We build research and show robots to order, and sell them through dealers to universities, theatres and event companies.
Our dealers ask for a full-size humanoid robot that dances on stage in ordinary clothes and works as a research platform between shows.

1. Volume: 100 a year.
2. Size: 1.67 m tall, like the dancers beside it, and no more than 62 kg.
3. Customers compare these robots by driven axes. Offer 43, fingers included; how they are shared out is yours to decide.
4. It dances fast folk steps: three a second, the knee bending 60 degrees and back in each. It holds a pose on one flat foot, and rises on the ball of that foot for moments.
5. The knees fold at least 120 degrees, and the body bows forward at least 70.
6. Each hand holds 3 kg at arm's length.
7. It dances for an hour on a charge, untethered, with its computing and forward depth sensing on board. The battery is changed at the venue without taking covers off.
8. No more than 60 V DC anywhere.
9. It wears a shop-bought sleeveless vest, size M, and knee-length shorts, size L.
10. A person beside it, or one across the stage, can stop it while it is dressed. It lowers itself before power is cut. One failed contact or switch must not defeat the stop.
11. A hoist can lift it dressed.
12. It works indoors on dry, dusty stages. Knocks should mark replaceable covers, not drives.
13. A dealer can replace any joint drive as a unit with hand tools.
14. Our own shop machines, welds, cuts and folds sheet, prints plastics and assembles electronics. Regular suppliers cast, forge, mould, extrude, stamp, cut gears, heat-treat, plate and make circuit boards.

---

## What dancing asks of the joints

Three steps a second leave 0.33 s for a knee to bend 60° and return. That is 1.05 rad in 0.167 s, or 6.3 rad/s on average and 12.6 at the middle of an even speed-up and slow-down.

My estimate of the finished mass is 69 kg, above the 62 asked, so I size the drives for 69:

- Rising on one leg from a level thigh: 66 kg × 9.81 × 0.425 m = 275 N m at the knee.
- Standing on one leg: about 58 kg hangs 0.18 m inboard of the hip, so hip roll holds 102 N m.
- On the ball of one foot, 0.11 m ahead of the ankle: 69 × 9.81 × 0.11 = 74 N m.
- 3 kg in the palm, 0.665 m from the shoulder: 20 N m, plus about 13 for the arm itself.

## Where the 43 axes and their motors go

Each leg has six axes, the waist three, each arm seven, the neck two and each hand six. Hip centres are 308 mm apart; thigh and shin are 425 and 370 mm long.

| Choice | Taken | Alternative, and why it loses |
|---|---|---|
| Hip pitch drive | Inside the pelvis, its output 72 mm inboard of the hip | Outboard, it ends 154 + (72 + 78) × cos 35° = 277 mm from the middle, through the hanging arms and the shorts |
| Knee drive | High on the thigh, 161 mm from the hip, with a rod to the shin | At the knee, its mass has (425/161)² = 7 times the inertia about the hip, and the knee grows to 146 mm across |
| Ankle | Two drives in the calf, both working pitch and roll | One such drive on pitch peaks at 75 × 40/46 = 65 N m, under the 74 needed |
| Hip pitch and knee gearing | Planetary, 10 to 1 | Strain wave, 80 to 1: its greased input allows about 7.3 rad/s at the joint, against 12.6 |
| Battery | 13 cells in series, 54.6 V when full | 14 cells reach 58.8 V, which leaves 1.2 V for braking energy |

The hip's three axes meet in one point; the pitch axis dips 35° outward.

## A knee that folds without its motor

Crank, rod, thigh and shin form a parallelogram with 50 mm levers, so the knee follows the crank one to one. The levers stand 27° from the rod's line with the knee straight, and 16° from dead centre at 137°. At the drive's 340 N m peak the rod carries 340/0.05/sin 27° = 15 kN straight, and 24.5 kN fully bent.

- The rod is a 12 mm square steel bar, 266 mm between eyes, and buckles at 51 kN.
- Two roller bearings share the rod's force at the knee: 12.3 kN each, against a static rating of 14.3. That is a safety of 1.17 where handbooks ask about 1.5 of roller bearings, so the controller must cut the torque beyond 130°.
- The crank is forked round the rod and has an outer journal in a bridge, so the drive's output bearing does not carry the rod force alone.
- Padded stops on the bridge keep the linkage from passing dead centre.

## Torque needed and given

Continuous torque is motor × ratio × efficiency, or the reducer's limit if that is lower.

| Axis | Needs, N m | Continuous, N m | Peak, N m |
|---|---|---|---|
| Hip pitch, knee | 275 at the knee, for moments | 8.4 × 10 × 0.96 = 80 | 340 |
| Hip roll | 102 | 1.65 × 80 × 0.8 = 105 | 178 |
| Hip yaw | Small; about 130 of tilt on its bearing, rated 187, and 385 at the peaks of hip pitch and roll, against 770 static | 57 | 120 |
| Waist | About 64 in the deepest bow | 64, the reducer's limit | 120 |
| Ankle, each drive | 17 on a flat foot; 43 on the ball, and 13 more if the weight is 20 mm to one side | 25 | 75 |
| Shoulder, elbow | 33 | 0.42 × 100 × 0.8 = 33.6, taken as 33 | 54 |
| Forearm, wrist, neck | 8.6 at the wrist | 10 | 20 |

Four fingers give 10 N each at the tip, 40 N against the payload's 29.

## Making a hundred a year

At this volume moulds and forging dies would serve few parts, so the links are cut from solid and the covers printed.

| Pieces | Material | Process |
|---|---|---|
| Pelvis, hip, waist, leg and arm links | Aluminium 7075-T6 | Milled; inside corners take the cutter's radius |
| Chest floor, deck, shoulder rings, head frame | Aluminium 6061-T6 | Milled |
| Chest frames, foot plates | Aluminium 6061-T6 | Laser-cut flat, then drilled |
| Drive housings, end shields, driver caps | Aluminium 6061-T6 | Turned, then milled |
| Rotor shafts and hubs, planet carriers | Aluminium 7075-T6 | Turned |
| Sun and planet gears | Steel 16MnCr5 | Hobbed, case-hardened |
| Ring gears | Steel 42CrMo4 | Turned, broached |
| Knee cranks and rods | Steel 42CrMo4 | Milled |
| Covers, guards, shoes | PA12 | Printed from powder |
| Handle | Stainless steel 304 | Bent rod |
| Soles | Natural rubber | Laser-cut |

Bought parts include the frameless motors, strain wave sets, ankle gearboxes, bearings, eight small servo actuators, hands, computers, depth camera, inertial unit, battery and clothes.

## Power, cables and stopping

The 25 Ah pack stands on the back of the chest. A chopper and resistor take braking energy that it refuses. Each branch runs from drive to drive and carries supply and one CAN FD pair. The shoulder pitch turns through 324°, so a slip ring there keeps its cable from twisting.

One stop button stands on the neck box and one beside the neck, both clear of the vest's collar; a radio receiver makes the third way to stop. All three act on two separate chains, each with its own switch, and the switches are in series. An opened chain makes the robot crouch, and the power goes a second later.

## Building and repairing it

Drives are built and closed on the bench, then screwed to the links. The knee's inner bearing rings are pressed on while the shin is bare, so no press force passes through rollers or gears. The power board's branches and the stop circuit are plugged from the front, before the chest's front frame goes on. The chest, thigh and calf covers follow the wiring, and clothes come last. The pack leaves through the back cover's opening after four screws and its plugs.

## Check against the brief

The changes asked for above and below are not yet in the model that follows. They hold up its release, and so does every test named here.

1. 100 a year: not shown; no piece that we make needs a mould, but the milling and printing hours must be added up against our shop's.
2. Height: met, 1.67 m. Mass: **missed**, about 69 kg against 62. Links and drives must lose 7 kg, plus what points 10 and 12 add, and still bear their loads; or would the dealers accept 69, so that only those additions must be saved?
3. Axes: met, 43.
4. Steps: to be tested; hip pitch and knee reach 15 rad/s against 12.6, but the torque that speeds up leg and rotor, and its heat over an hour, must be worked out first. One-leg pose: to be tested, with 3% in hand at hip roll. Ball of the foot: to be tested; up to 56 N m on one drive is above the continuous 25 and below the peak.
5. Folding: met, knee 137°, bow 78°. The waist has no continuous margin in that bow, and both hands loaded at full reach there would take it past its 120 N m peak. The controller must limit bow and reach by the load in the hands.
6. Payload: to be tested; the shoulder has no continuous margin. The controller must also end a pose before any joint's motor overheats.
7. An hour's dancing: to be tested; 25 Ah at an estimated 20 A gives 1.25 h. On-board computing and depth camera: met. Battery change: met, with the vest lifted.
8. Voltage: 54.6 V from the pack; the chopper's limit while braking is to be tested.
9. Clothes: to be tested; the shorts are tight over the right hip's cables. The girth there must be compared with a size L pair's, and the cables laid closer in if it is larger.
10. Stop: to be tested. The radio's hand-held sender is not in the model yet and must be added. The drives have no brakes, so if power is lost without warning the robot folds. The pack must be split in two, each half with its own fuse and plug and able to power the crouch alone. One of the switches in series or one leg's branch can still fail, so nobody may dance within reach until tests show that neither fall can hurt them.
11. Hoisting: to be tested, with a spreader bar that keeps the slings off the head; two 75 kg lifting rings stand in the vest's neck opening, the right one only about 5 mm from a stop button. That button must move out of a shackle's reach.
12. Dust: to be tested; the knees and most output bearings are sealed, the driver caps' plug openings are not, and need seals round the plugs. Knocks: **missed**; the elbow, forearm, wrist and neck drives have no covers, nor has part of each knee motor's rim, and the hip roll and yaw drives and the knee drives' caps have only the shorts over them, and the waist's pitch and roll drives only clothes. All need printed covers that leave plugs and joints free, let the heat out and, at waist, hip and knee, fit under the clothes.
13. Drive replacement: to be tested; all drives are screwed units, but those of hip pitch and knee lie deep in the structure, so a way to take them out must be worked out.

Other weak spots: several cables flex round bends of only 10 to 12 mm radius, so they are wear parts. A flex test must set when they are changed, since a broken one can bring the robot down. The short ankle rod's lock nut passes the shin by only 0.3 mm with the foot fully raised and rolled. Tolerances and play can use that up, so the shin must be cut back there or the ankle's limits narrowed.

design.py (build123d, millimetres) builds the pieces and their assembly, and ends with product, the parts list, where each made piece names the folder of its shop programs. Its other words: bodies: what moves as one, the first standing still; joins: how the copies of a body hold; joints: a tree, each at 0 in the pose drawn; flexible: thin and springy; loops: pins that close a linkage; couples: gears, screws, belts and cables; order: each copy with the way it comes from, and how far; show: about six seconds of the product at work; slings: cloth or cord fast to two bodies; bends: pressed aside as the other moves; yearly: how many are made in a year; spec: the ratings, loads, sizes and flows of such a product; drives: what moves each axis; tools: tool points with their payload; balances: it walks, flies, swims or balances; harnesses: wires and cables with their ends, holds and runs, cut to length. Part 1 of 7:

FILE: design.py
"""Full-size electric humanoid, 1.67 m, with 43 driven axes, dancing in vest and shorts.

Sizes hold for the robot standing straight: x to its right, y forward, z up. Limbs are drawn for the right side."""

import math
from bisect import bisect
from collections import defaultdict
from dataclasses import dataclass, replace
from functools import cache
from itertools import accumulate

from build123d import *


# ---------------------------------------------------------------- skeleton
HIP_X, HIP_Z, HIP_CANT = 154, 860, 35
THIGH, SHIN, KNEE_INSET = 425, 370, 36
ANKLE_Z = HIP_Z - THIGH - SHIN
WAIST_Z, WAIST_STEP = 980, 86  # roll axis, and the pitch axis above it
SHOULDER_X, SHOULDER_Z, SHOULDER_CANT = 196, 1390, 20
ARM_OFFSET, UPPER_ARM, ELBOW_AHEAD = 30, 260, 13
WRIST_DROP, WRIST_STEP = 165, 80  # elbow to wrist pitch, and on to wrist roll
NECK_Y, NECK_Z = 15, 1548

LIMITS = {  # kept by the controller; the knees, whose linkage must not pass dead centre, also have padded stops
    "hip pitch": (-120, 120), "hip roll": (-42, 90), "hip yaw": (-45, 45), "knee": (0, 137),
    "ankle pitch": (-57, 22), "ankle roll": (-20, 20),  # the roll narrows in the last 9 degrees of pointing the toes
    "waist roll": (-16, 16), "waist pitch": (-48, 78), "waist yaw": (-47, 47),
    "shoulder pitch": (-117, 207), "shoulder roll": (-36, 160), "shoulder yaw": (-148, 148), "elbow": (-12, 143),
    "forearm turn": (-153, 153), "wrist pitch": (-55, 55), "wrist roll": (-55, 55),
    "neck yaw": (-60, 60), "neck pitch": (-30, 30),
    "finger": (0, 85), "thumb swing": (0, 70), "thumb bend": (0, 40),
}

HEADING, PELVIS_TILT, PELVIS_LEAN = -96, 19, 6
SWAY = 2.5
STEP = {
    "waist roll": -9, "waist pitch": 14, "waist yaw": 28, "neck yaw": 0, "neck pitch": 0,
    "right hip pitch": -1, "right hip roll": 2, "right hip yaw": 2, "right knee": 36,
    "left hip pitch": -22, "left hip roll": -3, "left hip yaw": -22,
    "right shoulder pitch": -30, "right shoulder roll": 54, "right shoulder yaw": 90, "right elbow": 76,
    "right forearm turn": 25, "right wrist pitch": 0, "right wrist roll": 36,
    "left shoulder pitch": -12, "left shoulder roll": 52, "left shoulder yaw": 78, "left elbow": 56,
    "left forearm turn": -25, "left wrist pitch": 0, "left wrist roll": 17,
    "finger": 68, "thumb swing": 35, "thumb bend": 22,
}

# ---------------------------------------------------------------- screws and bearings
# Cap screws, ball studs and rod ends are set with medium threadlocker
PITCH = {2.5: 0.45, 3: 0.5, 4: 0.7, 5: 0.8, 6: 1, 8: 1.25}
CLEAR = {2.5: 2.9, 3: 3.4, 4: 4.5, 5: 5.5, 6: 6.6}  # ISO 273, medium
HEAD = {2.5: 4.5, 3: 5.5, 4: 7, 5: 8.5, 6: 10}  # ISO 4762
SOCKET = {2.5: 2, 3: 2.5, 4: 3, 5: 4, 6: 5}
SINK = {2.5: 5.2, 3: 6.2, 4: 7.6, 5: 9.2, 6: 11}  # counterbores
ENGAGE = {2.5: 5, 3: 6, 4: 8, 5: 9, 6: 11, 8: 13}  # most thread in a tapped hole
LENGTHS = (6, 8, 10, 12, 14, 16, 20, 25, 30, 35, 40)  # stock lengths
TIGHT, SHIELD_TIGHT = 0.03, 0.09  # interference of a ground press fit, and of a turned end shield
UNDERSIZE, SLIP = 0.02, 0.04  # reamers for dowels that are pressed in, and for their mates
LEAD_IN = 0.5  # chamfer at the mouth of each seat
BEARINGS = {"6704": (20, 27, 4), "6802": (15, 24, 5), "6900": (10, 22, 6), "NJ203": (17, 40, 12), "GE10": (10, 19, 6)}  # rolling ones with C3 clearance
SHOCK_SEATS = {"NJ203": 0.04, "GE10": 0.03}  # R7: knee and ankle take the landings in aluminium
BEARING_SEATS = {number: (inside + 0.01, round(outside - SHOCK_SEATS.get(number, 0.01), 2), width) for number, (inside, outside, width) in BEARINGS.items()}  # k5 and M7
BALL_D, BALL_PROUD = 16, 1.5  # ISO 12240-1: the inner ring of a GE10, and how far it stands out of the outer ring
FLOATING_SEAT, SPRING_ROOM = 24.02, 0.7  # G6: the rear rotor bearing slides, and a wave spring preloads the pair
IDLE_SEAT = 22.02  # G6: the waist's cheek slides on over its bearing, which stands on its pin
HIP_IDLE_SEAT, HIP_IDLE_FLOAT = 19.02, 0.5  # G6, greased: so does the hip's, and the roll drive's bearing alone locates the cradle
PIN, NEEDLE_OD = 10, 14  # pivot pins, h5, and the planets' drawn cup needle bearings
NEEDLE_SEAT, PLANET_PIN_HOLE = NEEDLE_OD - UNDERSIZE, PIN - TIGHT  # N6, and a press fit that is taken from the hole
BUSHES = {"rod": (12, 14, 12), "crank": (20, 23, 10)}  # ISO 3547 wrapped bushes, which close to their nominal bore in an H7 seat
ROD_PIN, CRANK_JOURNAL = (inside - 0.03 for inside, _, _ in BUSHES.values())  # f7
LINK_DOWEL, FRAME_DOWEL = 6, 4
DOWEL_L = {PIN: 20, LINK_DOWEL: 16, FRAME_DOWEL: 10}
PIN_HOLE, ROD_PIN_HOLE, DOWEL_PRESS, DOWEL_SLIP = PIN - UNDERSIZE, round(ROD_PIN - TIGHT, 2), LINK_DOWEL - UNDERSIZE, LINK_DOWEL + SLIP
FRAME_PRESS, FRAME_SLIP, PIN_SLIP = FRAME_DOWEL - UNDERSIZE, FRAME_DOWEL + SLIP, PIN + SLIP


# ---------------------------------------------------------------- drives: z runs back from the output face
@dataclass(frozen=True)
class Bolts:
    """A circle of screws."""
    pcd: float
    m: float
    count: int


@dataclass(frozen=True)
class Driver:
    """A driver board under its cap"""
    name: str
    d: float
    sockets: tuple  # angle and columns of each Micro-Fit socket at the edge
    screws: tuple  # angles
    pin: float  # the motor's three phase pins
    pin_inset: float
    pin_pitch: float
    fet: tuple  # length, width and height of the room for each of the six MOSFETs


DRIVER_SOCKETS = ("J1", "J2", "J4")
BUS_PINS = {2: ((1,), (2,), (3, 4)), 4: ((1, 2, 3), (5, 6, 7), (4, 8))}  # by a socket's columns: supply, return, CAN high and low
SMALL_DRIVER = Driver("Driver", 50, ((-60, 2), (60, 2)), (0, 120, 240), pin=1.2, pin_inset=4.5, pin_pitch=5, fet=(4.5, 5, 1))
HIP_DRIVER = Driver("Hip driver", 60, ((-60, 4), (60, 4)), (0, 120, 240), pin=2, pin_inset=4.5, pin_pitch=6, fet=(7.5, 6.2, 1))
LEG_DRIVER = Driver("Leg driver", 82, ((-60, 4), (60, 4), (0, 2)), (-28, 28, 120, 240), pin=3, pin_inset=5.5, pin_pitch=9, fet=(14.2, 11, 2.3))


@dataclass(frozen=True)
class Drive:
    name: str
    d: float  # over the gear section
    body: float  # over the motor section
    shoulder: float  # the face that seats on the link
    mount: Bolts
    out: Bolts
    pilot: float
    out_d: float
    gear_d: float = 0  # this and all below
    gear_end: float = 0
    flange: float = 0  # width of the output bearing
    roller: float = 2.8
    teeth_d: float = 0
    teeth_w: float = 0
    tie: Bolts = None
    stator: float = 0
    stack_at: float = 0
    stack: float = 0
    gap_d: float = 0
    rotor_bore: float = 0
    driver: Driver = SMALL_DRIVER
    ratio: float = 100
    rated: float = 0  # N m at the output
    peak: float = 0
    speed: float = 0  # rad/s at the output

    @property
    def stack_end(self):
        return self.stack_at + self.stack

    @property
    def board_at(self):
        return self.stack_end + (10 if self.driver is LEG_DRIVER else 12)

    @property
    def cap_screws(self):
        return [polar(self.driver.d - 7, 1, angle)[0] for angle in self.driver.screws]


# Rated torque is the motor's through the gear (strain wave 80%, two planetary stages 90%, one 96%), or the reducer's average limit if that is less.
# Speed is what the reducer's input bears with grease.
# The strain wave gears have long cups: 26.5, 29 and 34 from the cup's boss to the back of the circular spline in sizes 17, 20 and 25.
ARM = Drive("Arm drive", d=68, body=55, shoulder=36, mount=Bolts(62, 3, 6), out=Bolts(32, 4, 4), pilot=16, out_d=44,
            gear_d=56, gear_end=33.5, flange=9, teeth_d=43, teeth_w=6.5, tie=Bolts(62, 3, 6),
            stator=50, stack_at=44, stack=14, gap_d=35, rotor_bore=26, rated=33, peak=54, speed=7.6)  # holds 3 kg with the arm level
# Each ankle drive takes 0.58 times the pitch torque and once the roll torque. On one foot that is 17 N m over the middle of the sole,
# 43 on the ball, and 13 more while the weight stands 20 to one side.
ANKLE = replace(ARM, name="Ankle drive", shoulder=34, out=Bolts(32, 4, 8), gear_d=60, gear_end=21, tie=Bolts(54, 3, 6), stack_at=31.5, stack=20, ratio=49, rated=25, peak=75, speed=15)
MID = Drive("Waist drive", d=80, body=65, shoulder=41, mount=Bolts(73, 4, 8), out=Bolts(38, 5, 6), pilot=20, out_d=52,
            gear_d=66, gear_end=38, flange=11, teeth_d=51, teeth_w=7.5, tie=Bolts(73, 4, 8),
            stator=60, stack_at=48.5, stack=18, gap_d=44, rotor_bore=35, driver=HIP_DRIVER, rated=64, peak=120, speed=6.8)  # holds the deepest bow; over 107 only for moments
# The hip yaw has the waist's motor. Its output bearing carries the whole leg: 130 N m of tilt on one leg, and 385 at the peaks of hip pitch and roll.
YAW = replace(MID, name="Hip yaw drive", mount=Bolts(73, 4, 12), out=Bolts(58, 5, 6), out_d=68, roller=5, tie=Bolts(73, 2.5, 4), ratio=80, rated=57, speed=8)
YAW_BEARING_D, YAW_BEARING_END, YAW_JOINT, YAW_THREAD, YAW_TIE_GRIP = 90, 12.5, 20, 8.5, 9  # its outer ring, and where that meets the housing
BIG = Drive("Hip roll drive", d=98, body=80, shoulder=47, mount=Bolts(90, 4, 8), out=Bolts(46, 5, 6), pilot=20, out_d=62,
            gear_d=82, gear_end=44, flange=12, roller=5, teeth_d=63, teeth_w=10, tie=Bolts(90, 4, 8),
            stator=70, stack_at=54.5, stack=23, gap_d=50, rotor_bore=40, driver=HIP_DRIVER, ratio=80, rated=105, peak=178, speed=7.3)  # holds the body on one leg
LEG = Drive("Leg drive", d=116, body=146, shoulder=16, mount=Bolts(128, 5, 8), out=Bolts(54, 6, 6), pilot=24, out_d=88,
            gear_d=112, gear_end=16, flange=12, roller=4, tie=Bolts(103, 4, 12),
            stator=136, stack_at=29.5, stack=27, gap_d=112, rotor_bore=102, driver=LEG_DRIVER, ratio=10, rated=80, peak=340, speed=15)
SERVO = Drive("Servo", d=64, body=64, shoulder=47, mount=Bolts(36, 3, 4), out=Bolts(32, 3, 4), pilot=16, out_d=44, rated=10, peak=20, speed=6)

# Inside every drive
PILOT_H, DOWEL, DOWEL_H = 2, 3, 3
WINDING, STATOR_RIM, AIR_GAP, BOND = 4, 1.6, 0.5, 0.04
WEB, WEB_HUB, SPLINE_W, CUP_SINK, SLEEVE = 3, 8, 6, 2, 1.5
SNAP_RING, SNAP_GAP, SNAP_GROOVE = (21.4, 24.8, 1), 5, 1.1  # behind the front rotor bearing, which takes the wave generator's thrust both ways
ANKLE_CARRIER = ANKLE.gear_end - SPLINE_W - 0.5
SHAFT_BORE, WAVE_BORE, SHAFT_SHOULDER, TUBE_D, TUBE_BORE, TUBE_SEAT = 11, 14, 17.5, 10, 8, 10.5
NOSE_TIGHT = 0.05  # the rotor shaft's hollow nose drives the reducer's H7 bore by its press fit alone
SPINDLE_D, SPINDLE_SEAT, CORE_GRIP = 3.5, 5, 6  # output tubes and encoder spindles are bonded under their heads with retaining compound
SHIELD_AT, SHIELD_HUB = 5, 30
LID_SPIGOT, LID_SEAT, LID_TOP, LID_SCREWS = 4.5, 6.5, 8, Bolts(141, 2.5, 6)  # the leg drive's end shield, from the end of the stack
LID_PLAY = 0.1  # of the leg drive's end shield in its seat: a tenth of the air gap to each side
FIN_GROOVES, FIN_GAP, FIN_ROOT = range(20, 53, 4), 2.5, 141
PIN_PLAY, STATOR_PEG, STATOR_PEG_ANGLE = 0.3, 2.6, 145  # a peg on the winding clocks the end shield, and with it the board, to the phase pins
TUBE_COLLAR, OUTPUT_RING_D, OUTPUT_RING_W = 13, 13, 2.5
ROTOR_RING, ROTOR_RING_TOP = (28, 34), 2  # many poles, far out: its field has died away at the output's sensor
BOARD_T, BOARD_HOLE, GAP_PAD = 1.6, 9, 1
CAP_H, CAP_WALL, CAP_POST, CAP_CORNER = 11.5, 1.5, 5.6, 2.1
PLUG_WINDOW, PLUG_DEPTH, PLUG_TOP, LATCH_DEPTH = 12, 13.5, 10.5, 9  # room for a socket in the cap; the roof is open over its latch
MODULE, SUN_TEETH, PLANET_TEETH, BACKLASH = 0.8, 12, 48, 0.06
SHIFT = 0.3  # of the sun's profile, against undercut; planets and ring have as much the other way
RING_TEETH = SUN_TEETH + 2 * PLANET_TEETH
PLANET_PCD = MODULE * (SUN_TEETH + PLANET_TEETH)
TEETH_AT, TEETH_W, SUN_L, SUN_BORE, SUN_STUB = 15.4, 15, 30, 4, 10.4
CARRIER_D, CARRIER_FLANGE, RACE_W, RING_OD = 68, 76, LEG.flange, 95
RING_PLAY = 0.16  # the ring gear centres itself on the planets before its screws are tightened
HUB_WEB, PLANET_PIN_L, PIN_HEAD = (33.5, 37), 30, 15

# ---------------------------------------------------------------- pelvis and hips, under the shorts
HIP_FACE = 72  # hip centre to the pitch drive's output
HIP_RING_T, HIP_RING_L, PELVIS_HALF, PELVIS_T = 12, 152, 74, 8
HIP_RING_SCREWS, HIP_RING_DOWELS = (-40, 0, 40), (-20, 20)
PELVIS_BOSS, PELVIS_RECESS = 60, 50
PELVIS_WINDOW = ((56, 68), 54, 20, 55)  # centre, length, width, slant
GUARD_SCREWS = ((-30, 26), (30, 26))
GUARD_T, GUARD_R, GUARD_WINDOWS = 12, 20, (((50, 20), 34, 13, 55), ((93, 84), 44, 15, 55))
GUARD_HOLES = tuple((30 + 11 * k, 46 + 10.5 * k) for k in range(5))  # along the inside of the V
ARCH_SPAN, ARCH_SCREW = 124, (56, 56)
IMU, IMU_Z, IMU_PITCH = (44, 14, 34), 62, 36
YOKE_T, YOKE_R, RING_T = 14, 38, 12
ROLL_FACE, CRADLE_T, CRADLE_R = 51, 10, 31
CHEEK_T, CHEEK_R, CHEEK_PITCH = 8, 16, 24
HIP_CHEEK_T, HIP_CHEEK_DOWELS, YOKE_END, HIP_PIN_DEPTH = 10, (-26, 26), 32, 13
HIP_YAW_FACE = RING_T / 2 + YAW.shoulder

# ---------------------------------------------------------------- thigh, from the hip centre
THIGH_NECK_R, THIGH_NECK_T, THIGH_NECK_GRIP, THIGH_NECK_END = 38, 10, 5, -86
THIGH_PLATE = (-18, -3)
THIGH_SCREWS = ((-26, -65), (26, -65), (-26, -79), (0, -79), (26, -79))
THIGH_DOWELS, KNEE_CHEEK_DOWELS = ((-32, -72), (32, -72)), ((17, -307), (14, -363))
KNEE_DRIVE = (-18, -160)
KNEE_R = 26
THIGH_OUTLINE = ((30, -63, 6), (-30, -63, 6), (*KNEE_DRIVE, 74), (-170, -350, -150), (0, -THIGH, KNEE_R), (-4, -165, 70))
SPINE_T, SPINE_FRONT_VIEW = 8, ((-43, -104), (-43, -372), (-3, -372), (-3, -330), (11, -210), (11, -104))
THIGH_POCKET = ((28, -260, 7), (-26, -260, 7), (-2, -352, 7), (14, -352, 7))
KNEE_CHEEK = (-69, -54)
KNEE_BLOCK = ((4, -297), (4, -372), (70, -372), (70, -297))
KNEE_CHEEK_SCREWS = ((33, -315), (12, -324), (29, -340), (12, -346))
LEVER, LEVER_ANGLE, KNEE_ROD_T, KNEE_ROD_W, ROD_EYE_R = 50, 23, 12, 12, 11  # the rod stays 16 degrees off dead centre
CRANK_T, CRANK_GRIP, CRANK_H, CRANK_R = 10.5, 4.5, 32, 35
CRANK_TIP = ((57, -11, 4), (LEVER, 0, 13), (54, 20, 4))  # its two flanks meet the stops
STOP_PAD, STOP_ARMS, STOP_GAP = (22, 8), (48, 42), 0.3  # on the bridge, just past the knee's limits
WEB_PAD_W, WEB_PADS, CROUCH_PAD_W = 9, (5.5, 27.9), 30  # with the knee straight each web of the crank meets a pad, and the rod passes between them
BRIDGE, BRIDGE_HUB, BRIDGE_GRIP = (-61.5, -51.5), 18, 9
BRIDGE_SCREWS, BRIDGE_DOWELS = ((-10, -230), (22, -220), (33, -116), (10, -90)), ((5, -236), (23, -101))
KNEE_COLLAR, KNEE_SEAL_D, KNEE_WINDOW, KNEE_CAP_D, KNEE_CAP_T = 22, 46, 36, 44, 2
INNER_COVER = ((-18, -150, 72), (-22, -246, 22), (20, -246, 18), (-18, -150, 72), (2, -122, 48))
INNER_COVER_SCREWS, INNER_COVER_GRIP, INNER_COVER_SLOTS = BRIDGE_DOWELS, 3, range(-218, -120, 30)
THIGH_FAIRING = ((-384, -26, 8, -20, 23.5, 3), (-330, -34, 16, -22, 32, 3), (-270, -48, 30, -45, 43, 3), (-206, -58, 40, -76, 52, 3))
OUTER_COVER_SCREWS, OUTER_COVER_HEEL = ((-10, -246), (11, -366)), -220  # its rear edge ends bluntly at that height
OUTER_COVER_WINDOWS = (((-4, -278), 34, 18), ((3, -324), 30, 14), ((-30, -248), 14, 14), ((12, -246), 14, 14), ((6, -351), 10, 10))
MOTOR_GUARD, MOTOR_GUARD_SPAN, MOTOR_GUARD_AT = (56, 3, 5), 140, 60  # inner radius, face and skirt; its middle lies that far above the rear
MOTOR_GUARD_SCREWS = Bolts(122, 2.5, 6)  # in the end shield; a right or left guard takes two of them

# ---------------------------------------------------------------- shin, from the knee; foot, from the ankle
SHIN_HALF, FORK_HALF, FORK_GAP, FORK_DEPTH = 16, 20, 13, 38
ROD_SLOT, ROD_NOTCH = ((-12, -50, 40), (-7.5, -61.5, -24), (-16, -67.5, -40)), -103  # room for the knee rod
ANKLE_DRIVES = ((0, -93), (-14, -164))  # the lower one lies in the bulge of the calf
ANKLE_FACE, ANKLE_NOSE, SEAT_T, SHIN_RING, SHIN_WEB, FORK_R, FORK_BOSS = 34, 17, 9, 38, 6, 15, 12.5
ANKLE_CRANK, ANKLE_CRANK_ANGLE, ANKLE_CRANK_T, ANKLE_CRANK_LIMITS = 46, 5, 10, (-58, 31)
HORN, HORN_ANGLE, STUD_BOSS, ROD_X, ANKLE_RODS = 40, 10, 18, 24, (274, 203)  # the rods from ball to ball
LINK_M, LINK_BALL, LINK_R, LINK_W, LINK_SHANK, LINK_THREAD = 8, 16, 12, 9, 36, 16  # rod ends to ISO 12240-4, series K
STUD_OFFSET, STUD_L, ROD_D, ROD_THREAD, ROD_RELIEF = 10, 10, 12, 14, (2.5, 6.2)
LOCK_NUT, ROD_SET = (12, 5), 9  # flats and height of the nut, and the room for it under each rod's upper ball link, inside the calf
CALF = ((-SHIN, -24, 24, -19.5, 19.5, 4, 0), (-335, -24, 24, -19.5, 19.5, 4, 0), (-300, -24, 24, -22, 19.5, 4, 0), (-265, -26, 26, -28, 20.5, 3.6, 0),
        (-236, -34, 34, -38, 25, 3.4, 1), (-210, -48, 48, -51, 35, 3.6, 6), (-190, -51, 51, -58, 46, 4, 10), (-164, -52, 52, -60, 55, 4, 16),
        (-130, -53, 53, -57, 59, 4, 22), (-93, -53, 53, -50, 65, 4, 26), (-56, -51, 51, -42, 56, 4, 24))  # with the y at which each row is widest
CALF_SCREWS = ((-6, -218), (0, -254), (0, -290))
SHIN_POCKETS = (((-4, -236), 30, 20, 0), ((0, -272), 24, 18, 90), ((7, -37), 26, 24, 90))  # centre, length, width, slant
CALF_COVER_RIM = ((36, -91, 10), (56, -76), (56, 0))  # cut square, so that it ends in no thin edge
CALF_COVER_Y, CALF_COVER_END, CALF_COVER_SCREW, CALF_COVER_GRIP = -38, -166, -124, 15
SHIN_GUARD_HALF, SHIN_GUARD_END, SHIN_GUARD_SCREWS = 15, -284, ((-130, 31), (-254, 14))  # the strip between the rods; height and face of its screws
ROD_MOUTH = ((70, -154), (44, -171, 12), (12, -232, 20), (12, -292, 4), (70, -330))  # where the rods come out of the calf
ANKLE_SLOT, ANKLE_SLOT_TOPS, ANKLE_EYE = 15.5, (-298, -330), 20  # behind for the heel post, in front for the toe post; the hole over each bearing
HEEL_POST, TOE_POST, POST_R = (-61, -52), (24, 57), 13
SOLE_T, FOOT_PLATE_T = 8, 6
SHOE = ((-80, -33, 33, -50, 76, 3, 14), (-45, -38, 38, -50, 84, 3, 14), (5, -39, 39, -50, 86, 3, 14), (34, -41, 41, -46, 88, 3.2, 14),
        (66, -44, 44, -38, 66, 2.8, 14), (105, -48, 48, -26, 47, 2.5, 14), (170, -38, 38, -16, 38, 2.5, 14))
SOLE = ((0, -45, 35), (98, 10, -60), (6, 108, 41), (0, 137, 32), (-6, 108, 41), (-98, 10, -60))
FOOT_PLATE = ((0, -44, 27), (0, 118, 34))
HEEL_SCREWS, TOE_SCREWS = ((-7, -56.5), (7, -56.5)), ((-7, 32), (7, 32), (-7, 49), (7, 49))
HEEL_DOWELS, TOE_DOWELS = ((0, -56.5),), ((0, 29), (0, 52))
SHOE_SCREWS, SHOE_POST_TOP = ((-20, -30), (20, -30), (0, 104)), 26  # from below, through the foot plate
SHOE_COLLAR = 66  # the opening flares from here, so that its rim is blunt
SHOE_OPENING, SHOE_NOTCH = ((21, -63, 6), (30, -40, 20), (30, 10), (34, 58, 12)), ((0, ANKLE_Z, 22), (10, ANKLE_Z + 50, 34))

# ---------------------------------------------------------------- waist and chest, under the vest
CROSS_T, CROSS_DECK, CROSS_LUG = 14, 5, (-52, -44)
WAIST_FACE = CROSS_T / 2 + MID.shoulder
WAIST_TOP = (45, 57)
FLOOR_Z = WAIST_Z + WAIST_STEP + WAIST_TOP[1] + MID.shoulder
FLOOR_T, FLOOR_HALF, FLOOR_SLOT, CHEST_HALF, FRAME_T = 10, 62, 51, 42, 5
DECK_Z, DECK_T, DECK_HALF = 1428, 8, 112
SHOULDER_FACE, SHOULDER_RING_T, SHOULDER_RING_SCREWS = 53, 10, (-27, 27)
SHOULDER_RING_DOWELS, FLOOR_DOWELS, DECK_DOWELS = (-12, 12), (-27, 27), (-54, 54)  # rings, floor and deck are dowelled to the back frame
SLIP_RING_D, SLIP_RING_L, SLIP_RING_FLANGE, SLIP_RING_STUB = 22, 26, 3.5, 6  # behind each shoulder pitch drive, which turns through 324 degrees
FLOOR_SCREWS, DECK_SCREWS = (-54, -40, 40, 54), (-78, -44, 44, 78)
FRAME_OUTLINE = ((62, FLOOR_Z, 5), (96, 1215, 30), (100, 1292, 30), (126, 1326, 8), (106, 1400, 20), (88, DECK_Z + DECK_T, 8))
COVER_SCREWS = ((-86, 1236), (86, 1236), (-90, 1390), (90, 1390))
CHEST = ((1150, -70, 70, -66, 66, 4), (1195, -100, 100, -92, 92, 4), (1250, -114, 114, -104, 106, 4), (1330, -118, 118, -104, 106, 4),
         (1390, -122, 122, -88, 90, 4), (1425, -116, 116, -62, 66, 4))
CHEST_SPLIT = 4
FRONT_WINDOWS, BACK_WINDOWS = ((1184, 1256), (1282, 1358)), ((1184, 1226), (1282, 1358))
RIB_WINDOWS = (((80, 1206), 30, 14), ((94, 1278), 52, 16), ((96, 1332), 36, 16))
BREAST_WINDOWS, BREAST_PLATE = (((46, 1258), 96, 10), ((42, 1344), 30, 12), ((70, 1404), 20, 14)), (62, 1192, 1376)
FLANK_WINDOWS = (((26, 1270), 30, 20), ((26, 1222), 34, 20), ((26, 1184), 14, 14))
# The pack holds 65 cells of size 21700 end-on, in ten staggered rows of seven and six at 22 pitch, and its management board above them.
BATTERY, BATTERY_Z, BATTERY_SCREWS = (158, 80, 216), 1282, ((-85, 1216), (85, 1216), (-85, 1364), (85, 1364))
RESISTOR, RESISTOR_Z, RESISTOR_PITCH = (50, 16, 16), 1245, (39.7, 21.4)  # brake resistor in the usual 50 W aluminium case
PC, PC_Z = (116, 38, 112), 1262
VISION, VISION_Z = (116, 30, 56), 1354
MAIN_BOARD, MAIN_BOARD_Z, MAIN_BOARD_PITCH, STANDOFF_H = (120, 110), 1320, (110, 100), 6
POWER_BOARD = (150, 110)  # its blade fuses stand along both edges, in reach from the flanks
BOARD_LINK = "+12V GND CANH_R CANL_R CANH_L CANL_L CANH_M CANL_M CLOSED_A CLOSED_B LIVE_A LIVE_B START_A START_B".split()
STOP_SOCKETS = {"J8": ("+12V", "STOP_A1", "+12V", "STOP_B1"), "J9": ("STOP_A1", "STOP_A2", "STOP_B1", "STOP_B2"),
                "J10": ("STOP_A2", "CHAIN_A", "STOP_B2", "CHAIN_B", "+12V", "GND")}  # two chains through both buttons and the receiver
PC_PORTS = {"drives": ("RJ45", (-25, 0, -38), (0, -1, 0)), "power": ("Micro-Fit 2x1", (-25, 0, -16), (0, -1, 0)), "vision": ("RJ45", (58, 16, 24), (1, 0, 0))}
VISION_PORTS = {"camera": ("USB-C", (-22, 9, 28), (0, 0, 1)), "power": ("Micro-Fit 2x1", (4, 18, 28), (0, 0, 1)), "motion": ("RJ45", (58, 16, 0), (1, 0, 0))}
BATTERY_PORTS = {"power": ("XT60", (0, -24, 108), (0, 0, 1)), "data": ("JST GH 4", (24, -20, 108), (0, 0, 1)), "charge": ("XT30", (-44, -52, 108), (0, 0, 1))}
IMU_PORTS, PALM_PORTS = {"bus": ("Micro-Fit 2x2", (0, -8, 17), (0, 0, 1))}, {"bus": ("Micro-Fit 2x2", (0, -27.2, -22), (0, -1, 0))}
SOCKETS = {"RJ45": (12, 7, 13.4), "Micro-Fit 2x1": (7.4, 4.4, 6.4), "USB-C": (12.4, 7, 7), "XT60": (16.4, 9, 9), "XT30": (10.6, 5.6, 7), "JST GH 4": (6.8, 4.8, 4), "Micro-Fit 2x2": (7.4, 7.4, 6.4)}
CONTACTS, SHROUD = {"XT60": (3.5, 7.2), "XT30": (2, 5)}, 1.2  # bore and pitch of the female contacts; room for a plug's shroud
CABLE_WAYS = {  # length, width and wall of the holes that cables pass in grommets, and their centres
    "Floor": (44, 12, FLOOR_T, ((-FLOOR_SLOT, 0), (FLOOR_SLOT, 0))), "Deck": (28, 16, DECK_T, ((-46, 12), (44, 18))),
    "Front": (20, 20, FRAME_T, ((0, 1404),)), "Back": (84, 30, FRAME_T, ((0, 1407),)),
}
GROMMET_T, GROMMET_LIP = 0.8, 1.5
MOUNT, MOUNT_H = 12.5, 3.5  # cable tie mounts
JACK_PEGS = ((10.7, -45.35), (22.13, -45.35))  # of the RJ45 jack
FAN, FAN_T, FAN_PITCH, FAN_AT = 40, 10, 32, (42, 1402)

# ---------------------------------------------------------------- neck and head
NECK_POST_D = 50
NECK_HUB, NECK_WAIST, NECK_FOOT = 21, 11, 16  # half the widths of the bracket under the head
BOX_HALF, BOX_Y, BOX_TOP, BOX_WALL, BOX_PLATE_T = 56, (-76, -28), 1506, 3, 2
BOX_PLATE_SCREWS = tuple((x, z) for x in (-49, 0, 49) for z in (1443, 1499))
BOX_SCREWS, BOX_CABLE_Y = ((-32, -36), (32, -36)), -58
AERIAL_AT = (-52, 1492)
PANEL_HOLE = 22.3  # IEC 60947-5-1, 22 mm
STOP_Y, SIDE_STOP, LIFTING_EYE = -50, (76, -6), (102, 14)
HANDLE_HALF, HANDLE_Z, HANDLE_OUT, HANDLE_D, HANDLE_BEND = 62, 1421, 62, 12, 24  # 28 of finger room to the neck box, 25 to the battery
HEAD_DECK = (36, 41)
DOME, DOME_CROWN = ((46, -74, 74, -96, 96, 2.1), (122, -74, 74, -96, 96, 2.1)), 70  # from the pitch axis
DOME_SCREWS = ((-14, -26), (14, -26), (0, 30))
CAMERA_PORTS = {"data": ("USB-C", (-45, 0, -12.5), (-1, 0, 0))}
CAMERA, CAMERA_Y, CAMERA_PITCH = (90, 25, 25), 52, 45

# ---------------------------------------------------------------- arm, from the shoulder centre
ARM_RING_T, BRACKET_T, FLANGE_R = 14, 7, 29
ARM_FACE = ARM_RING_T / 2 + ARM.shoulder
YAW_FLANGE = (-48, -40)
SPINE_TOP = YAW_FLANGE[0] - ARM.shoulder
ARM_TAPER = ((-96, 34), (-125, 33.5), (-160, 30.5), (-190, 28), (-222, 27))  # height and radius
ARM_SHELL_SCREWS, ARM_SCALLOPS, ARM_TIE, ARM_SEAM = (-168, -196), (-60, -30, 0, 30, 60), (-107, -102.2), -138
ROSETTE, ROSETTE_SLOT = 8, (23, 8, 4.4, 1.5)  # slots round the shoulder's and the elbow's hub: radius, length, width, depth
LINK_HUB, LINK_ROOT, LINK_HEEL = 28, (6, 44), (20, 42, -24)  # the shoulder link: its hub, its root, and the back edge of its flange
COWL = ((-114, -49.5, 30.5, -37.5, 37.5, 2, 0), (-98, -43.5, 36.5, -38, 38.5, 2.05, 0), (-80, -37.5, 43.5, -42, 46, 2.3, 0), (-62, -34, 49, -49, 55, 2.8, 0),
        (-44, -35.5, 50, -55.5, 57, 3.2, 0), (-24, -40.5, 50, -59, 57, 3.5, 0), (-6, -43, 50, -60, 57, 3.6, 0), (0, -43, 50, -60, 57, 3.6, 0))
COWL_SLANT, COWL_HEM = 20, -95  # its rows lean from the roll axis toward the arm's; its crown is the last row, turned over
COWL_CHEEKS, COWL_BROW, ARMPIT = (-47, 42), 8, (27, -46, 2)  # the gap for the yoke; half the width, the top and the depth of the gap under the arm
COWL_FRONT_SCREWS, COWL_BACK_SCREWS, COWL_GRIPS = ((16, -36), (34, -36)), ((24, -44), (38, -44)), (2, 24)
COWL_VENTS = ((-22, -34), (-22, -56), (8, -40), (8, -62))
COWL_TIES = (((40, 54.5, -14), (0.3, 1, 0)), ((20, -59.5, -26), (0, -1, -0.14)))  # pads for the cable's tie mounts, and the way they face
ROLL_TIE = (-2, -15)  # on the roll drive's cap: it keeps the cable's loop clear of the cowl, and its twist off the plug
HOOD_R, HOOD_SPAN, HOOD_BACK_SPAN, HOOD_SCREWS, HOOD_LUG = 38.5, 264, 156, (-60, 60), 4
ELBOW_FLANGE = (-73, -66)
SERVO_FACE, WRIST_T, WRIST_FLANGE = 24, 6, (38, 45)
SERVO_SOCKET, SERVO_SOCKET_Z = 114, 34  # two Micro-Fit 2x2, each side of the first axis
SERVO_SCREWS = (10, 42)  # two rings of small screws hold each case together
ARM_STRAP, STRAP_T, STRAP_EYE, BUNDLE, LEG_BUNDLE = (-207, -191), 2, 140, 4.2, 6
SHELL, SEAM, SEAM_GAP = 2, 1, 0.3  # wall of printed covers, the width of their seams, and the gap where two meet

# ---------------------------------------------------------------- hand, from its flange
PALM = ((-133, -12, 12, -41, 41, 4), (-110, -16, 16, -43, 43, 3.5), (-80, -19, 19, -41, 41, 3), (-55, -22, 22, -32, 32, 2.4),
        (-35, -26, 26, -27, 27, 2), (0, -28, 28, -28, 28, 2))
CUFF = -12  # the seam between cuff and shell
KNUCKLE_Z, FINGER_PITCH, FINGER_W, FINGER_R, PHALANX, FINGERTIP = -142, 21, 17, 8, 38, 44
TONGUE_W, SLIT_W, FINGER_LEVER = 8.6, 3, 5
THUMB_AT, THUMB_REACH, THUMB_SLANT = (-14, 34, -66), 24, 35
FINGERS = ("little", "ring", "middle", "index")

# ---------------------------------------------------------------- clothes as they hang: z, x0, x1, y0, y1, fullness behind and in front, twist, depth of folds
CLOTH = 1.5
VEST = ((910, -218, 186, -126, 144, 3.6, 3.6, -25, 0), (965, -215, 180, -125, 144, 3.8, 4.3, -25, 0), (1010, -198, 159, -124, 141, 3.9, 4, -23, 1), (1070, -162, 142, -122, 124, 3.4, 3.3, -14, 3),
        (1130, -142, 134, -128, 108, 3.1, 3, -5, 4), (1180, -146, 140, -141, 110, 3.2, 3.2, 0, 2), (1250, -164, 160, -136, 116, 3.2, 3.2, 0, 0),
        (1330, -168, 172, -135, 117, 3, 3, 0, 0), (1394, -172, 178, -135, 104, 3, 3, 0, 0), (1422, -178, 184, -104, 84, 3, 3, 0, 0),
        (DECK_Z + DECK_T + CLOTH, -180, 186, -58, 60, 3.4, 3.4, 0, 0))
VEST_NECK, ARMHOLE = ((84, -122, 24), (84, -44, 20), (110, -22, 20), (110, 40, 20), (50, 72, 40)), (156, (-2, 1384), 170, 124)
SHORTS = {  # in the pelvis's frame
    1: ((320, 52, 214, -134, 106, 2.7, 2.2, 0, 4), (420, 44, 218, -126, 112, 2.6, 2.2, 0, 4), (520, 26, 222, -120, 114, 2.4, 2.3, 0, 4), (620, 0, 229, -134, 113, 2.8, 2.5, 0, 2),
        (720, -40, 233, -160, 108, 3.4, 2.8, 0, 0), (800, -76, 237, -170, 103, 4, 3, 0, 0), (870, -98, 232, -168, 101, 5.2, 3.2, 0, 0), (915, -98, 223, -160, 101, 5, 3.3, 0, 0),
        (950, -84, 186, -135, 101, 4.2, 4.4, 0, 0), (980, -70, 154, -104, 102, 4.6, 6.4, 0, 0)),
    -1: ((320, -194, -28, -274, -60, 2.3, 2.3, 0, 5), (420, -201, -28, -250, -34, 2.3, 2.3, 0, 5), (520, -208, -22, -223, -4, 2.4, 2.3, 0, 4), (620, -215, -6, -201, 30, 2.7, 2.4, 0, 3),
         (720, -222, 32, -187, 66, 3.2, 2.6, 0, 1), (800, -228, 68, -176, 91, 4, 2.8, 0, 0), (870, -234, 90, -166, 102, 5.6, 3, 0, 0), (915, -238, 90, -160, 102, 6, 3, 0, 0),
         (950, -231, 70, -143, 102, 5.2, 2.9, 0, 0), (968, -207, 60, -129, 102, 4.6, 3.3, 0, 0), (980, -158, 54, -106, 103, 4.6, 6, 0, 0)),
}
HEM_W = 20
VEST_HEMS, SHORTS_HEM, WAISTBAND = ((963, 18, 3), (932, 8, -10)), (362, -10, 0), (966, 991)  # each hem's height, and its rise to the front and to the left


# ================================================================ sketch and feature helpers
X, Y, Z = Vector(1, 0, 0), Vector(0, 1, 0), Vector(0, 0, 1)
UPRIGHT = Plane(origin=(0, 0, 0), x_dir=Z, z_dir=Y)  # rows are (z, x0, x1, y0, y1, fullness)
LENGTHWISE = Plane(origin=(0, 0, 0), x_dir=Y, z_dir=Z)  # rows are (y, x0, x1, z0, z1, fullness)
CUT, KEEP = Mode.SUBTRACT, Mode.INTERSECT
CENTRE = ((0, 0),)


def cos(degrees):
    return math.cos(math.radians(degrees))


def sin(degrees):
    return math.sin(math.radians(degrees))


def polar(pcd, count, start=None):
    """Points on a circle; the first lies half a pitch from the first axis unless an angle is given."""
    start = 180 / count if start is None else start
    return [(pcd / 2 * cos(start + 360 * k / count), pcd / 2 * sin(start + 360 * k / count)) for k in range(count)]


def mirrored(half):
    """The whole of an outline from its right half."""
    return [*half, *[(-p[0], *p[1:]) for p in reversed(half)]]


def belt(*wheels):
    """The face inside a belt laid anticlockwise round wheels (u, v, r); a negative r presses on it from outside."""
    runs = []
    for (u0, v0, r0), (u1, v1, r1) in zip(wheels, wheels[1:] + wheels[:1]):
        out = math.atan2(v1 - v0, u1 - u0) - math.acos((r0 - r1) / math.hypot(u1 - u0, v1 - v0))
        normal = Vector(math.cos(out), math.sin(out))
        runs.append((Vector(u0, v0) + normal * r0, Vector(u1, v1) + normal * r1))
    with BuildSketch() as sketch:
        with BuildLine():
            for (a, b), (c, _) in zip(runs, runs[1:] + runs[:1]):
                Line(a, b)
                if (c - b).length > 1e-6:
                    TangentArc(b, c, tangent=b - a)
        make_face()
    return sketch.sketch


def outline(*corners):
    """A polygon through corners (u, v) or (u, v, radius)."""
    with BuildSketch() as sketch:
        Polygon(*[c[:2] for c in corners], align=None)
        for u, v, r in (c for c in corners if len(c) == 3):
            fillet(sketch.vertices().sort_by_distance((u, v, 0))[0], r)
    return sketch.sketch


def window(u0, u1, v0, v1, r=0):
    return outline(*[(*c, r) if r else c for c in ((u0, v0), (u1, v0), (u1, v1), (u0, v1))])


def oval(centre, length, width, slant=90):
    if length == width:
        return Pos(centre) * Face(Wire.make_circle(width / 2))
    du, dv = (length - width) / 2 * cos(slant), (length - width) / 2 * sin(slant)
    return belt((centre[0] - du, centre[1] - dv, width / 2), (centre[0] + du, centre[1] + dv, width / 2))


def across(axis, a, b):
    """The sketch plane and length of a feature from a to b along "x" (sketched in y, z), "y" (x, z), "z" (x, y) or a plane's normal."""
    if isinstance(axis, str):
        a, b = (-a, -b) if axis == "y" else (a, b)
        axis = {"x": Plane.YZ, "y": Plane.XZ, "z": Plane.XY}[axis]
    return axis.offset(min(a, b)), abs(b - a)


def pad(axis, sketch, a, b, mode=Mode.ADD):
    plane, length = across(axis, a, b)
    extrude(plane * sketch, length, dir=plane.z_dir, mode=mode)


def boss(axis, points, d, a, b, mode=Mode.ADD):
    plane, length = across(axis, a, b)
    with Locations(*[plane.location * Pos(*p) for p in points]):
        Cylinder(d / 2, length, align=(Align.CENTER, Align.CENTER, Align.MIN), mode=mode)


def bore(axis, points, d, a, b):
    boss(axis, points, d, a, b, CUT)


def tap(axis, points, m, face, way):
    """Blind tapped holes, with run-out under the longest screw."""
    bore(axis, points, m, face, face + way * round(ENGAGE[m] + 3.2 * PITCH[m], 1))


def lead_in(axis, points, d, face, way):
    """Chamfers the mouths of holes that run that way from a face."""
    plane, _ = across(axis, face, face + way * LEAD_IN)
    radii = (d / 2 + LEAD_IN, d / 2)[::-way if axis == "y" else way]
    with Locations(*[plane.location * Pos(*p) for p in points]):
        Cone(*radii, LEAD_IN, align=(Align.CENTER, Align.CENTER, Align.MIN), mode=CUT)


def fit_bore(axis, points, d, mouth, end):
    """Reamed or bored seats, each with its lead-in."""
    bore(axis, points, d, mouth, end)
    lead_in(axis, points, d, mouth, 1 if end > mouth else -1)


def dowel_holes(axis, points, d, face, way):
    fit_bore(axis, points, d, face, face + way * (DOWEL_L[round(d)] / 2 + 0.8))


def turned(*corners, mode=Mode.ADD):
    """Revolves a half section about z. Corners are (diameter, z) or (diameter, z, chamfer)."""
    with BuildSketch() as half:
        Polygon(*[(c[0] / 2, c[1]) for c in corners], align=None)
        for d, z, size in (c for c in corners if len(c) == 3):
            chamfer(half.vertices().sort_by_distance((d / 2, z, 0))[0], size)
    revolve(Plane.XZ * half.sketch, Axis.Z, mode=mode)


def face_at(origin, normal, first):
    return Plane(origin=origin, x_dir=first, z_dir=normal)


def flange_holes(size, plane, thick, grip=None, reach=None, pilot=None):
    """Pilot bore, dowel hole and screw holes for a drive's output; the plane's normal points into the link."""
    screws = polar(size.out.pcd, size.out.count)
    fit_bore(plane, CENTRE, size.pilot, 0, pilot or thick)
    if size is LEG:
        fit_bore(plane, output_dowels(), DOWEL_SLIP, 0, thick)
    else:
        bore(plane, [(size.out.pcd / 2, 0)], DOWEL + 0.1, 0, thick)
    bore(plane, screws, CLEAR[size.out.m], 0, thick)
    if grip:
        bore(plane, screws, SINK[size.out.m], grip, reach or thick)


def seat_holes(size, plane, thick):
    """Pilot bore and screw holes for a drive's housing; the plane's normal points into the link."""
    fit_bore(plane, CENTRE, size.pilot if size is SERVO else min(size.d, size.body), 0, thick)
    bore(plane, polar(size.mount.pcd, size.mount.count), CLEAR[size.mount.m], 0, thick)


def port_face(at, out):
    """The mouth of a socket; its pins stand in a row along x."""
    return face_at(at, out, Z if abs(Vector(out).X) > 0.9 else X)


def sockets(ports):
    for kind, at, out in ports.values():
        w, h, depth = SOCKETS[kind]
        pad(port_face(at, out), window(-w / 2, w / 2, -h / 2, h / 2), -depth, 2, CUT)


# ================================================================ sculpted bodies
def section(x, y0, y1, z0, z1, fullness, mid):
    """The outline across X at x, widest at height mid. Fullness: 2 an ellipse, 6 nearly square."""
    y, half, edges = (y0 + y1) / 2, (y1 - y0) / 2, []
    for high in (z1 - mid, z0 - mid):
        turns = [k * 180 / 400 for k in range(401)]
        rise = [abs(sin(t)) ** (2 / fullness) if 0 < t < 180 else 0 for t in turns]
        fine = [Vector(x, y + half * math.copysign(abs(cos(t)) ** (2 / fullness), cos(t)), mid + high * r) for t, r in zip(turns, rise)]
        run = [0, *accumulate((b - a).length for a, b in zip(fine, fine[1:]))]
        spots = [(bisect(run, s := run[-1] * k / 12) - 1, s) for k in range(1, 12)]
        points = [fine[0], *(fine[i] + (fine[i + 1] - fine[i]) * ((s - run[i]) / (run[i + 1] - run[i])) for i, s in spots), fine[-1]]
        ways = [Z * math.copysign(run[-1] / 12, way * high) for way in (1, -1)]
        edges.append(Edge.make_spline(points, ways, parameters=list(range(13)), scale=False))
    return Wire(edges)

def domed(row, depth):
    """Rows that close an end over that depth."""
    x, y0, y1, z0, z1, fullness, mid = row
    y = (y0 + y1) / 2
    return [(x + depth * (1 - math.sqrt(1 - f * f)), y + (y0 - y) * f, y + (y1 - y) * f, mid + (z0 - mid) * f, mid + (z1 - mid) * f, fullness, mid)
            for f in (0.12, 0.2, 0.3, 0.4, 0.5, 0.6, 0.7, 0.8, 0.87, 0.93, 0.97, 0.99, 1)]


def even(rows):
    """Rows at even steps, on curves that pass through the given ones and never overshoot them."""
    steps = [math.hypot(b[0] - a[0], max(abs(v - u) for u, v in zip(a[1:5], b[1:5]))) for a, b in zip(rows, rows[1:])]
    rates = [[(v - u) / h for u, v in zip(a, b)] for a, b, h in zip(rows, rows[1:], steps)]
    slopes = [rates[0], *([2 * p * q / (p + q) if p * q > 0 else 0 for p, q in zip(a, b)] for a, b in zip(rates, rates[1:])), rates[-1]]
    out, count = [], min(max(round(sum(steps) / 15), 14), 30)
    for i in range(count):
        s, k = i * sum(steps) / (count - 1), 0
        while k < len(steps) - 1 and s > steps[k]:
            s, k = s - steps[k], k + 1
        t, h = s / steps[k], steps[k]
        out.append([(1 + 2 * t) * (1 - t) ** 2 * a + t * (1 - t) ** 2 * h * p + t * t * (3 - 2 * t) * b + t * t * (t - 1) * h * q
                    for a, b, p, q in zip(rows[k], rows[k + 1], slopes[k], slopes[k + 1])])
    return out


@cache
def sculpt(rows, wall=0.0, start=0, end=0, lengthwise=False):
    """A smooth solid through rows. With a wall: the room inside, which runs past an open end. Start and end are the depths of domed ends."""
    rows = [(*r[:6], r[6] if len(r) > 6 else (r[3] + r[4]) / 2) for r in rows]
    if wall:
        near = [(rows[max(k - 1, 0)], rows[min(k + 1, len(rows) - 1)]) for k in range(len(rows))]
        rows = [(r[0], *(r[i] + wall * math.hypot(1, (b[i] - a[i]) / (b[0] - a[0])) * (1 if i % 2 else -1) for i in range(1, 5)), *r[5:])
                for r, (a, b) in zip(rows, near)]
    for way, depth in ((1, start), (-1, end)):
        first, *rest = rows[::way]
        first = (first[0] + way * (wall if depth else -bool(wall)), *first[1:])
        rows = ((domed(first, way * (depth - wall)) if depth else [first]) + rest)[::way]
    return Solid.make_loft([(LENGTHWISE if lengthwise else UPRIGHT) * section(*r) for r in even(rows)])


def rounded_off(body, axis, way):
    """A sculpted body whose end that way is closed by turning half its end face about an axis that lies in that face."""
    aside = way.cross(axis.direction)
    with BuildPart() as whole:
        add(body)
        half = body.faces().sort_by(Axis((0, 0, 0), way))[-1].split(Plane(axis.position, z_dir=aside))
        revolve(half, Axis(axis.position, aside.cross(way)), 180)
    return whole.part


# ================================================================ standard parts
def make_screw(m, length):
    """ISO 4762."""
    with BuildPart() as screw:
        turned((0, -length), (m, -length), (m, 0), (HEAD[m], 0), (HEAD[m], m, m / 10), (0, m))
        with BuildSketch(Plane.XY.offset(m)):
            RegularPolygon(SOCKET[m] / 2, 6, major_radius=False)
        extrude(amount=-0.55 * m, mode=CUT)
    return screw.part


def make_lock_nut():
    """JIS B 1181, small thin hexagon: its corners clear the shin."""
    flats, height = LOCK_NUT
    with BuildPart() as nut:
        with BuildSketch():
            RegularPolygon(flats / 2, 6, major_radius=False)
        extrude(amount=height)
        bore("z", CENTRE, LINK_M, 0, height)
    return nut.part


def make_ring(inside, outside, width):
    with BuildPart() as ring:
        turned((inside, 0), (outside, 0), (outside, width), (inside, width))
    return ring.part


def make_snap_ring():
    inside, outside, width = SNAP_RING
    with BuildPart() as ring:
        add(make_ring(inside, outside, width))
        pad("z", window(0, outside, -SNAP_GAP / 2, SNAP_GAP / 2), 0, width, CUT)
    return ring.part


def ball_race(number, play, mode):
    """The track of a deep groove bearing's balls."""
    inside, outside, width = BEARINGS[number]
    if number.isdigit():
        with Locations((0, 0, width / 2)):
            Torus((inside + outside) / 4, 0.14 * (outside - inside) + play, mode=mode)


def make_bearing_inner(number):
    inside, outside, width = BEARINGS[number]
    with BuildPart() as ring:
        add(make_ring(inside, inside + 0.32 * (outside - inside), width))
        ball_race(number, 0.05, CUT)
    return ring.part


def make_bearing_outer(number):
    """The outer ring with its balls and seals."""
    inside, outside, width = BEARINGS[number]
    with BuildPart() as ring:
        add(make_ring(inside + 0.32 * (outside - inside) + 0.1, outside, width))
        ball_race(number, 0, Mode.ADD)
    return ring.part


def make_pivot_ball():
    """Inner ring of a GE10 spherical plain bearing."""
    inside, outside, width = BEARINGS["GE10"]
    with BuildPart() as ring:
        with Locations((0, 0, width / 2)):
            Sphere(BALL_D / 2)
        boss("z", CENTRE, outside, -BALL_PROUD, width + BALL_PROUD, KEEP)
        bore("z", CENTRE, inside, -BALL_PROUD, width + BALL_PROUD)
    return ring.part


def make_pivot_race():
    _, outside, width = BEARINGS["GE10"]
    with BuildPart() as ring:
        boss("z", CENTRE, outside, 0, width)
        with Locations((0, 0, width / 2)):
            Sphere(BALL_D / 2 + 0.02, mode=CUT)
    return ring.part


def make_wave_spring():
    """Three waves of 0.2 strip, drawn 0.2 into the shoulder that it presses on."""
    strip, crests = 0.2, ((-12, 0), (-10, 0), (-5.5, SPRING_ROOM), (5.5, 0), (10, SPRING_ROOM), (12, SPRING_ROOM))
    with BuildPart() as spring:
        pad("y", outline(*crests, *[(x, z + strip) for x, z in reversed(crests)]), -12, 12)
        add(make_ring(21, 23.6, 1), mode=KEEP)
    return spring.part


def make_bush(kind):
    """As delivered, before its seat closes it."""
    inside, outside, width = BUSHES[kind]
    return make_ring(inside + SLIP, outside + SLIP, width)


def make_dowel(d, length):
    """ISO 8734, hardened and ground to m6."""
    with BuildPart() as pin:
        turned((0, 0), (1.001 * d, 0, 0.6), (1.001 * d, length, 0.6), (0, length))
    return pin.part


def make_diamond_pin(d, length):
    """A dowel whose standing half is relieved to two lands, so that it leaves play along x."""
    reach, land = 0.75 * d, d / 8
    with BuildPart() as pin:
        add(make_dowel(d, length))
        for side in (-1, 1):
            pad("z", outline((side * land, d / 2), (side * 0.4 * d, 0), (side * land, -d / 2), (side * reach, -d / 2), (side * reach, d / 2)), length / 2, length, CUT)
    return pin.part


# ================================================================ strain wave and ankle drives
def snap_groove(size):
    """Diameter and ends."""
    start = size.gear_end + 1 + BEARINGS["6802"][2]
    return SNAP_RING[1], start, start + SNAP_GROOVE


def housing_shell(size, front):
    """Stepped shell: gear set in front, a web whose hub holds the front rotor bearing between a lip and a snap ring, the stator behind it.
    The tail is relieved where the end shield swells it."""
    web, hub, end, seat = size.gear_end + WEB, size.gear_end + WEB_HUB, size.board_at, size.stack_end + SHIELD_AT
    bearing, room, (groove, near, far) = BEARING_SEATS["6802"][1], size.stator - 2, snap_groove(size)
    turned((size.gear_d, front, 0.4), (size.d, front, 0.5), (size.d, size.shoulder, 0.4), (size.body - BOND, size.shoulder),
           (size.body - BOND, seat - 7), (size.body - 0.3, seat - 6), (size.body - 0.3, end, 0.4),
           (size.stator + 1, end, 0.3), (size.stator + 1, seat), (size.stator, seat), (size.stator, size.stack_at), (room, size.stack_at), (room, web),
           (SHIELD_HUB, web), (SHIELD_HUB, hub), (bearing, hub, 0.3), (bearing, far), (groove, far), (groove, near), (bearing, near),
           (bearing, size.gear_end + 1), (round(bearing) - 3, size.gear_end + 1), (round(bearing) - 3, size.gear_end), (size.gear_d, size.gear_end))


def make_drive_housing(size):
    """On the long strain wave housings the mounting threads are cut from the front, through clearance holes. The ankle's is short, to clear the rod."""
    mounts, m = polar(size.mount.pcd, size.mount.count), size.mount.m
    with BuildPart() as housing:
        housing_shell(size, ANKLE_NOSE if size is ANKLE else tie_face(size))
        tap("z", polar(size.tie.pcd, size.tie.count, 0), size.tie.m, tie_face(size), 1)
        tap("z", mounts, m, size.shoulder, -1)
        if size is not ANKLE:
            bore("z", mounts, CLEAR[m], 0, size.shoulder - ENGAGE[m] - 1)
    return housing.part


def make_yaw_housing():
    """The waist drive's tail, cut short in front: the cradle's screws pass through it into the steel ring of the output bearing."""
    ties = polar(YAW.tie.pcd, YAW.tie.count, 0)
    with BuildPart() as housing:
        housing_shell(YAW, YAW_JOINT)
        bore("z", polar(YAW.mount.pcd, YAW.mount.count), CLEAR[YAW.mount.m], YAW_JOINT, YAW.shoulder)
        bore("z", ties, CLEAR[YAW.tie.m], YAW_JOINT, YAW.shoulder)
        bore("z", ties, SINK[YAW.tie.m], YAW_JOINT + YAW_TIE_GRIP, YAW.shoulder)
    return housing.part


def phase_pins(size):
    return [(size.driver.pin_inset - size.driver.d / 2, k * size.driver.pin_pitch) for k in (-1, 0, 1)]


def bridge(size):
    """Where the six MOSFETs lie on the board: from x, to x, and half their width."""
    start = phase_pins(size)[0][0] + size.driver.pin / 2 + 1.1
    length, width, _ = size.driver.fet
    return start, start + 2 * length, 1.5 * width


def stator_peg(size):
    return polar((size.gap_d + size.stator) / 2 - 1, 1, STATOR_PEG_ANGLE)


def socket_pegs(size):
    r = size.driver.d / 2 - 5
    return [(r * cos(a) - v * sin(a), r * sin(a) + v * cos(a)) for a, columns in size.driver.sockets for v in ((0,) if columns == 2 else (-2.35, 2.35))]


def shield_holes(size):
    top = size.board_at - size.stack_end
    bore("z", size.cap_screws, 2.5, WINDING, top)
    bore("z", phase_pins(size), round(size.driver.pin + 2.3, 1), WINDING, top)
    bore("z", socket_pegs(size), 3.5, WINDING, top)
    bore("z", stator_peg(size), STATOR_PEG + 0.1, WINDING, top)


def make_end_shield(size):
    """Carries the rear rotor bearing with its wave spring, and the driver board on its rim. z runs from the end of the stator stack."""
    rim, top, room = size.stator + 1 + SHIELD_TIGHT, size.board_at - size.stack_end, size.driver.d - 15
    lip, shoulder = BEARINGS["6802"][1] - 3, 6 + SPRING_ROOM
    with BuildPart() as shield:
        turned((FLOATING_SEAT, 1, 0.3), (SHIELD_HUB, 1), (SHIELD_HUB, SHIELD_AT), (rim, SHIELD_AT, 0.3), (rim, top), (room, top), (room, shoulder + 1),
               (lip, shoulder + 1), (lip, shoulder), (FLOATING_SEAT, shoulder))
        shield_holes(size)
    return shield.part
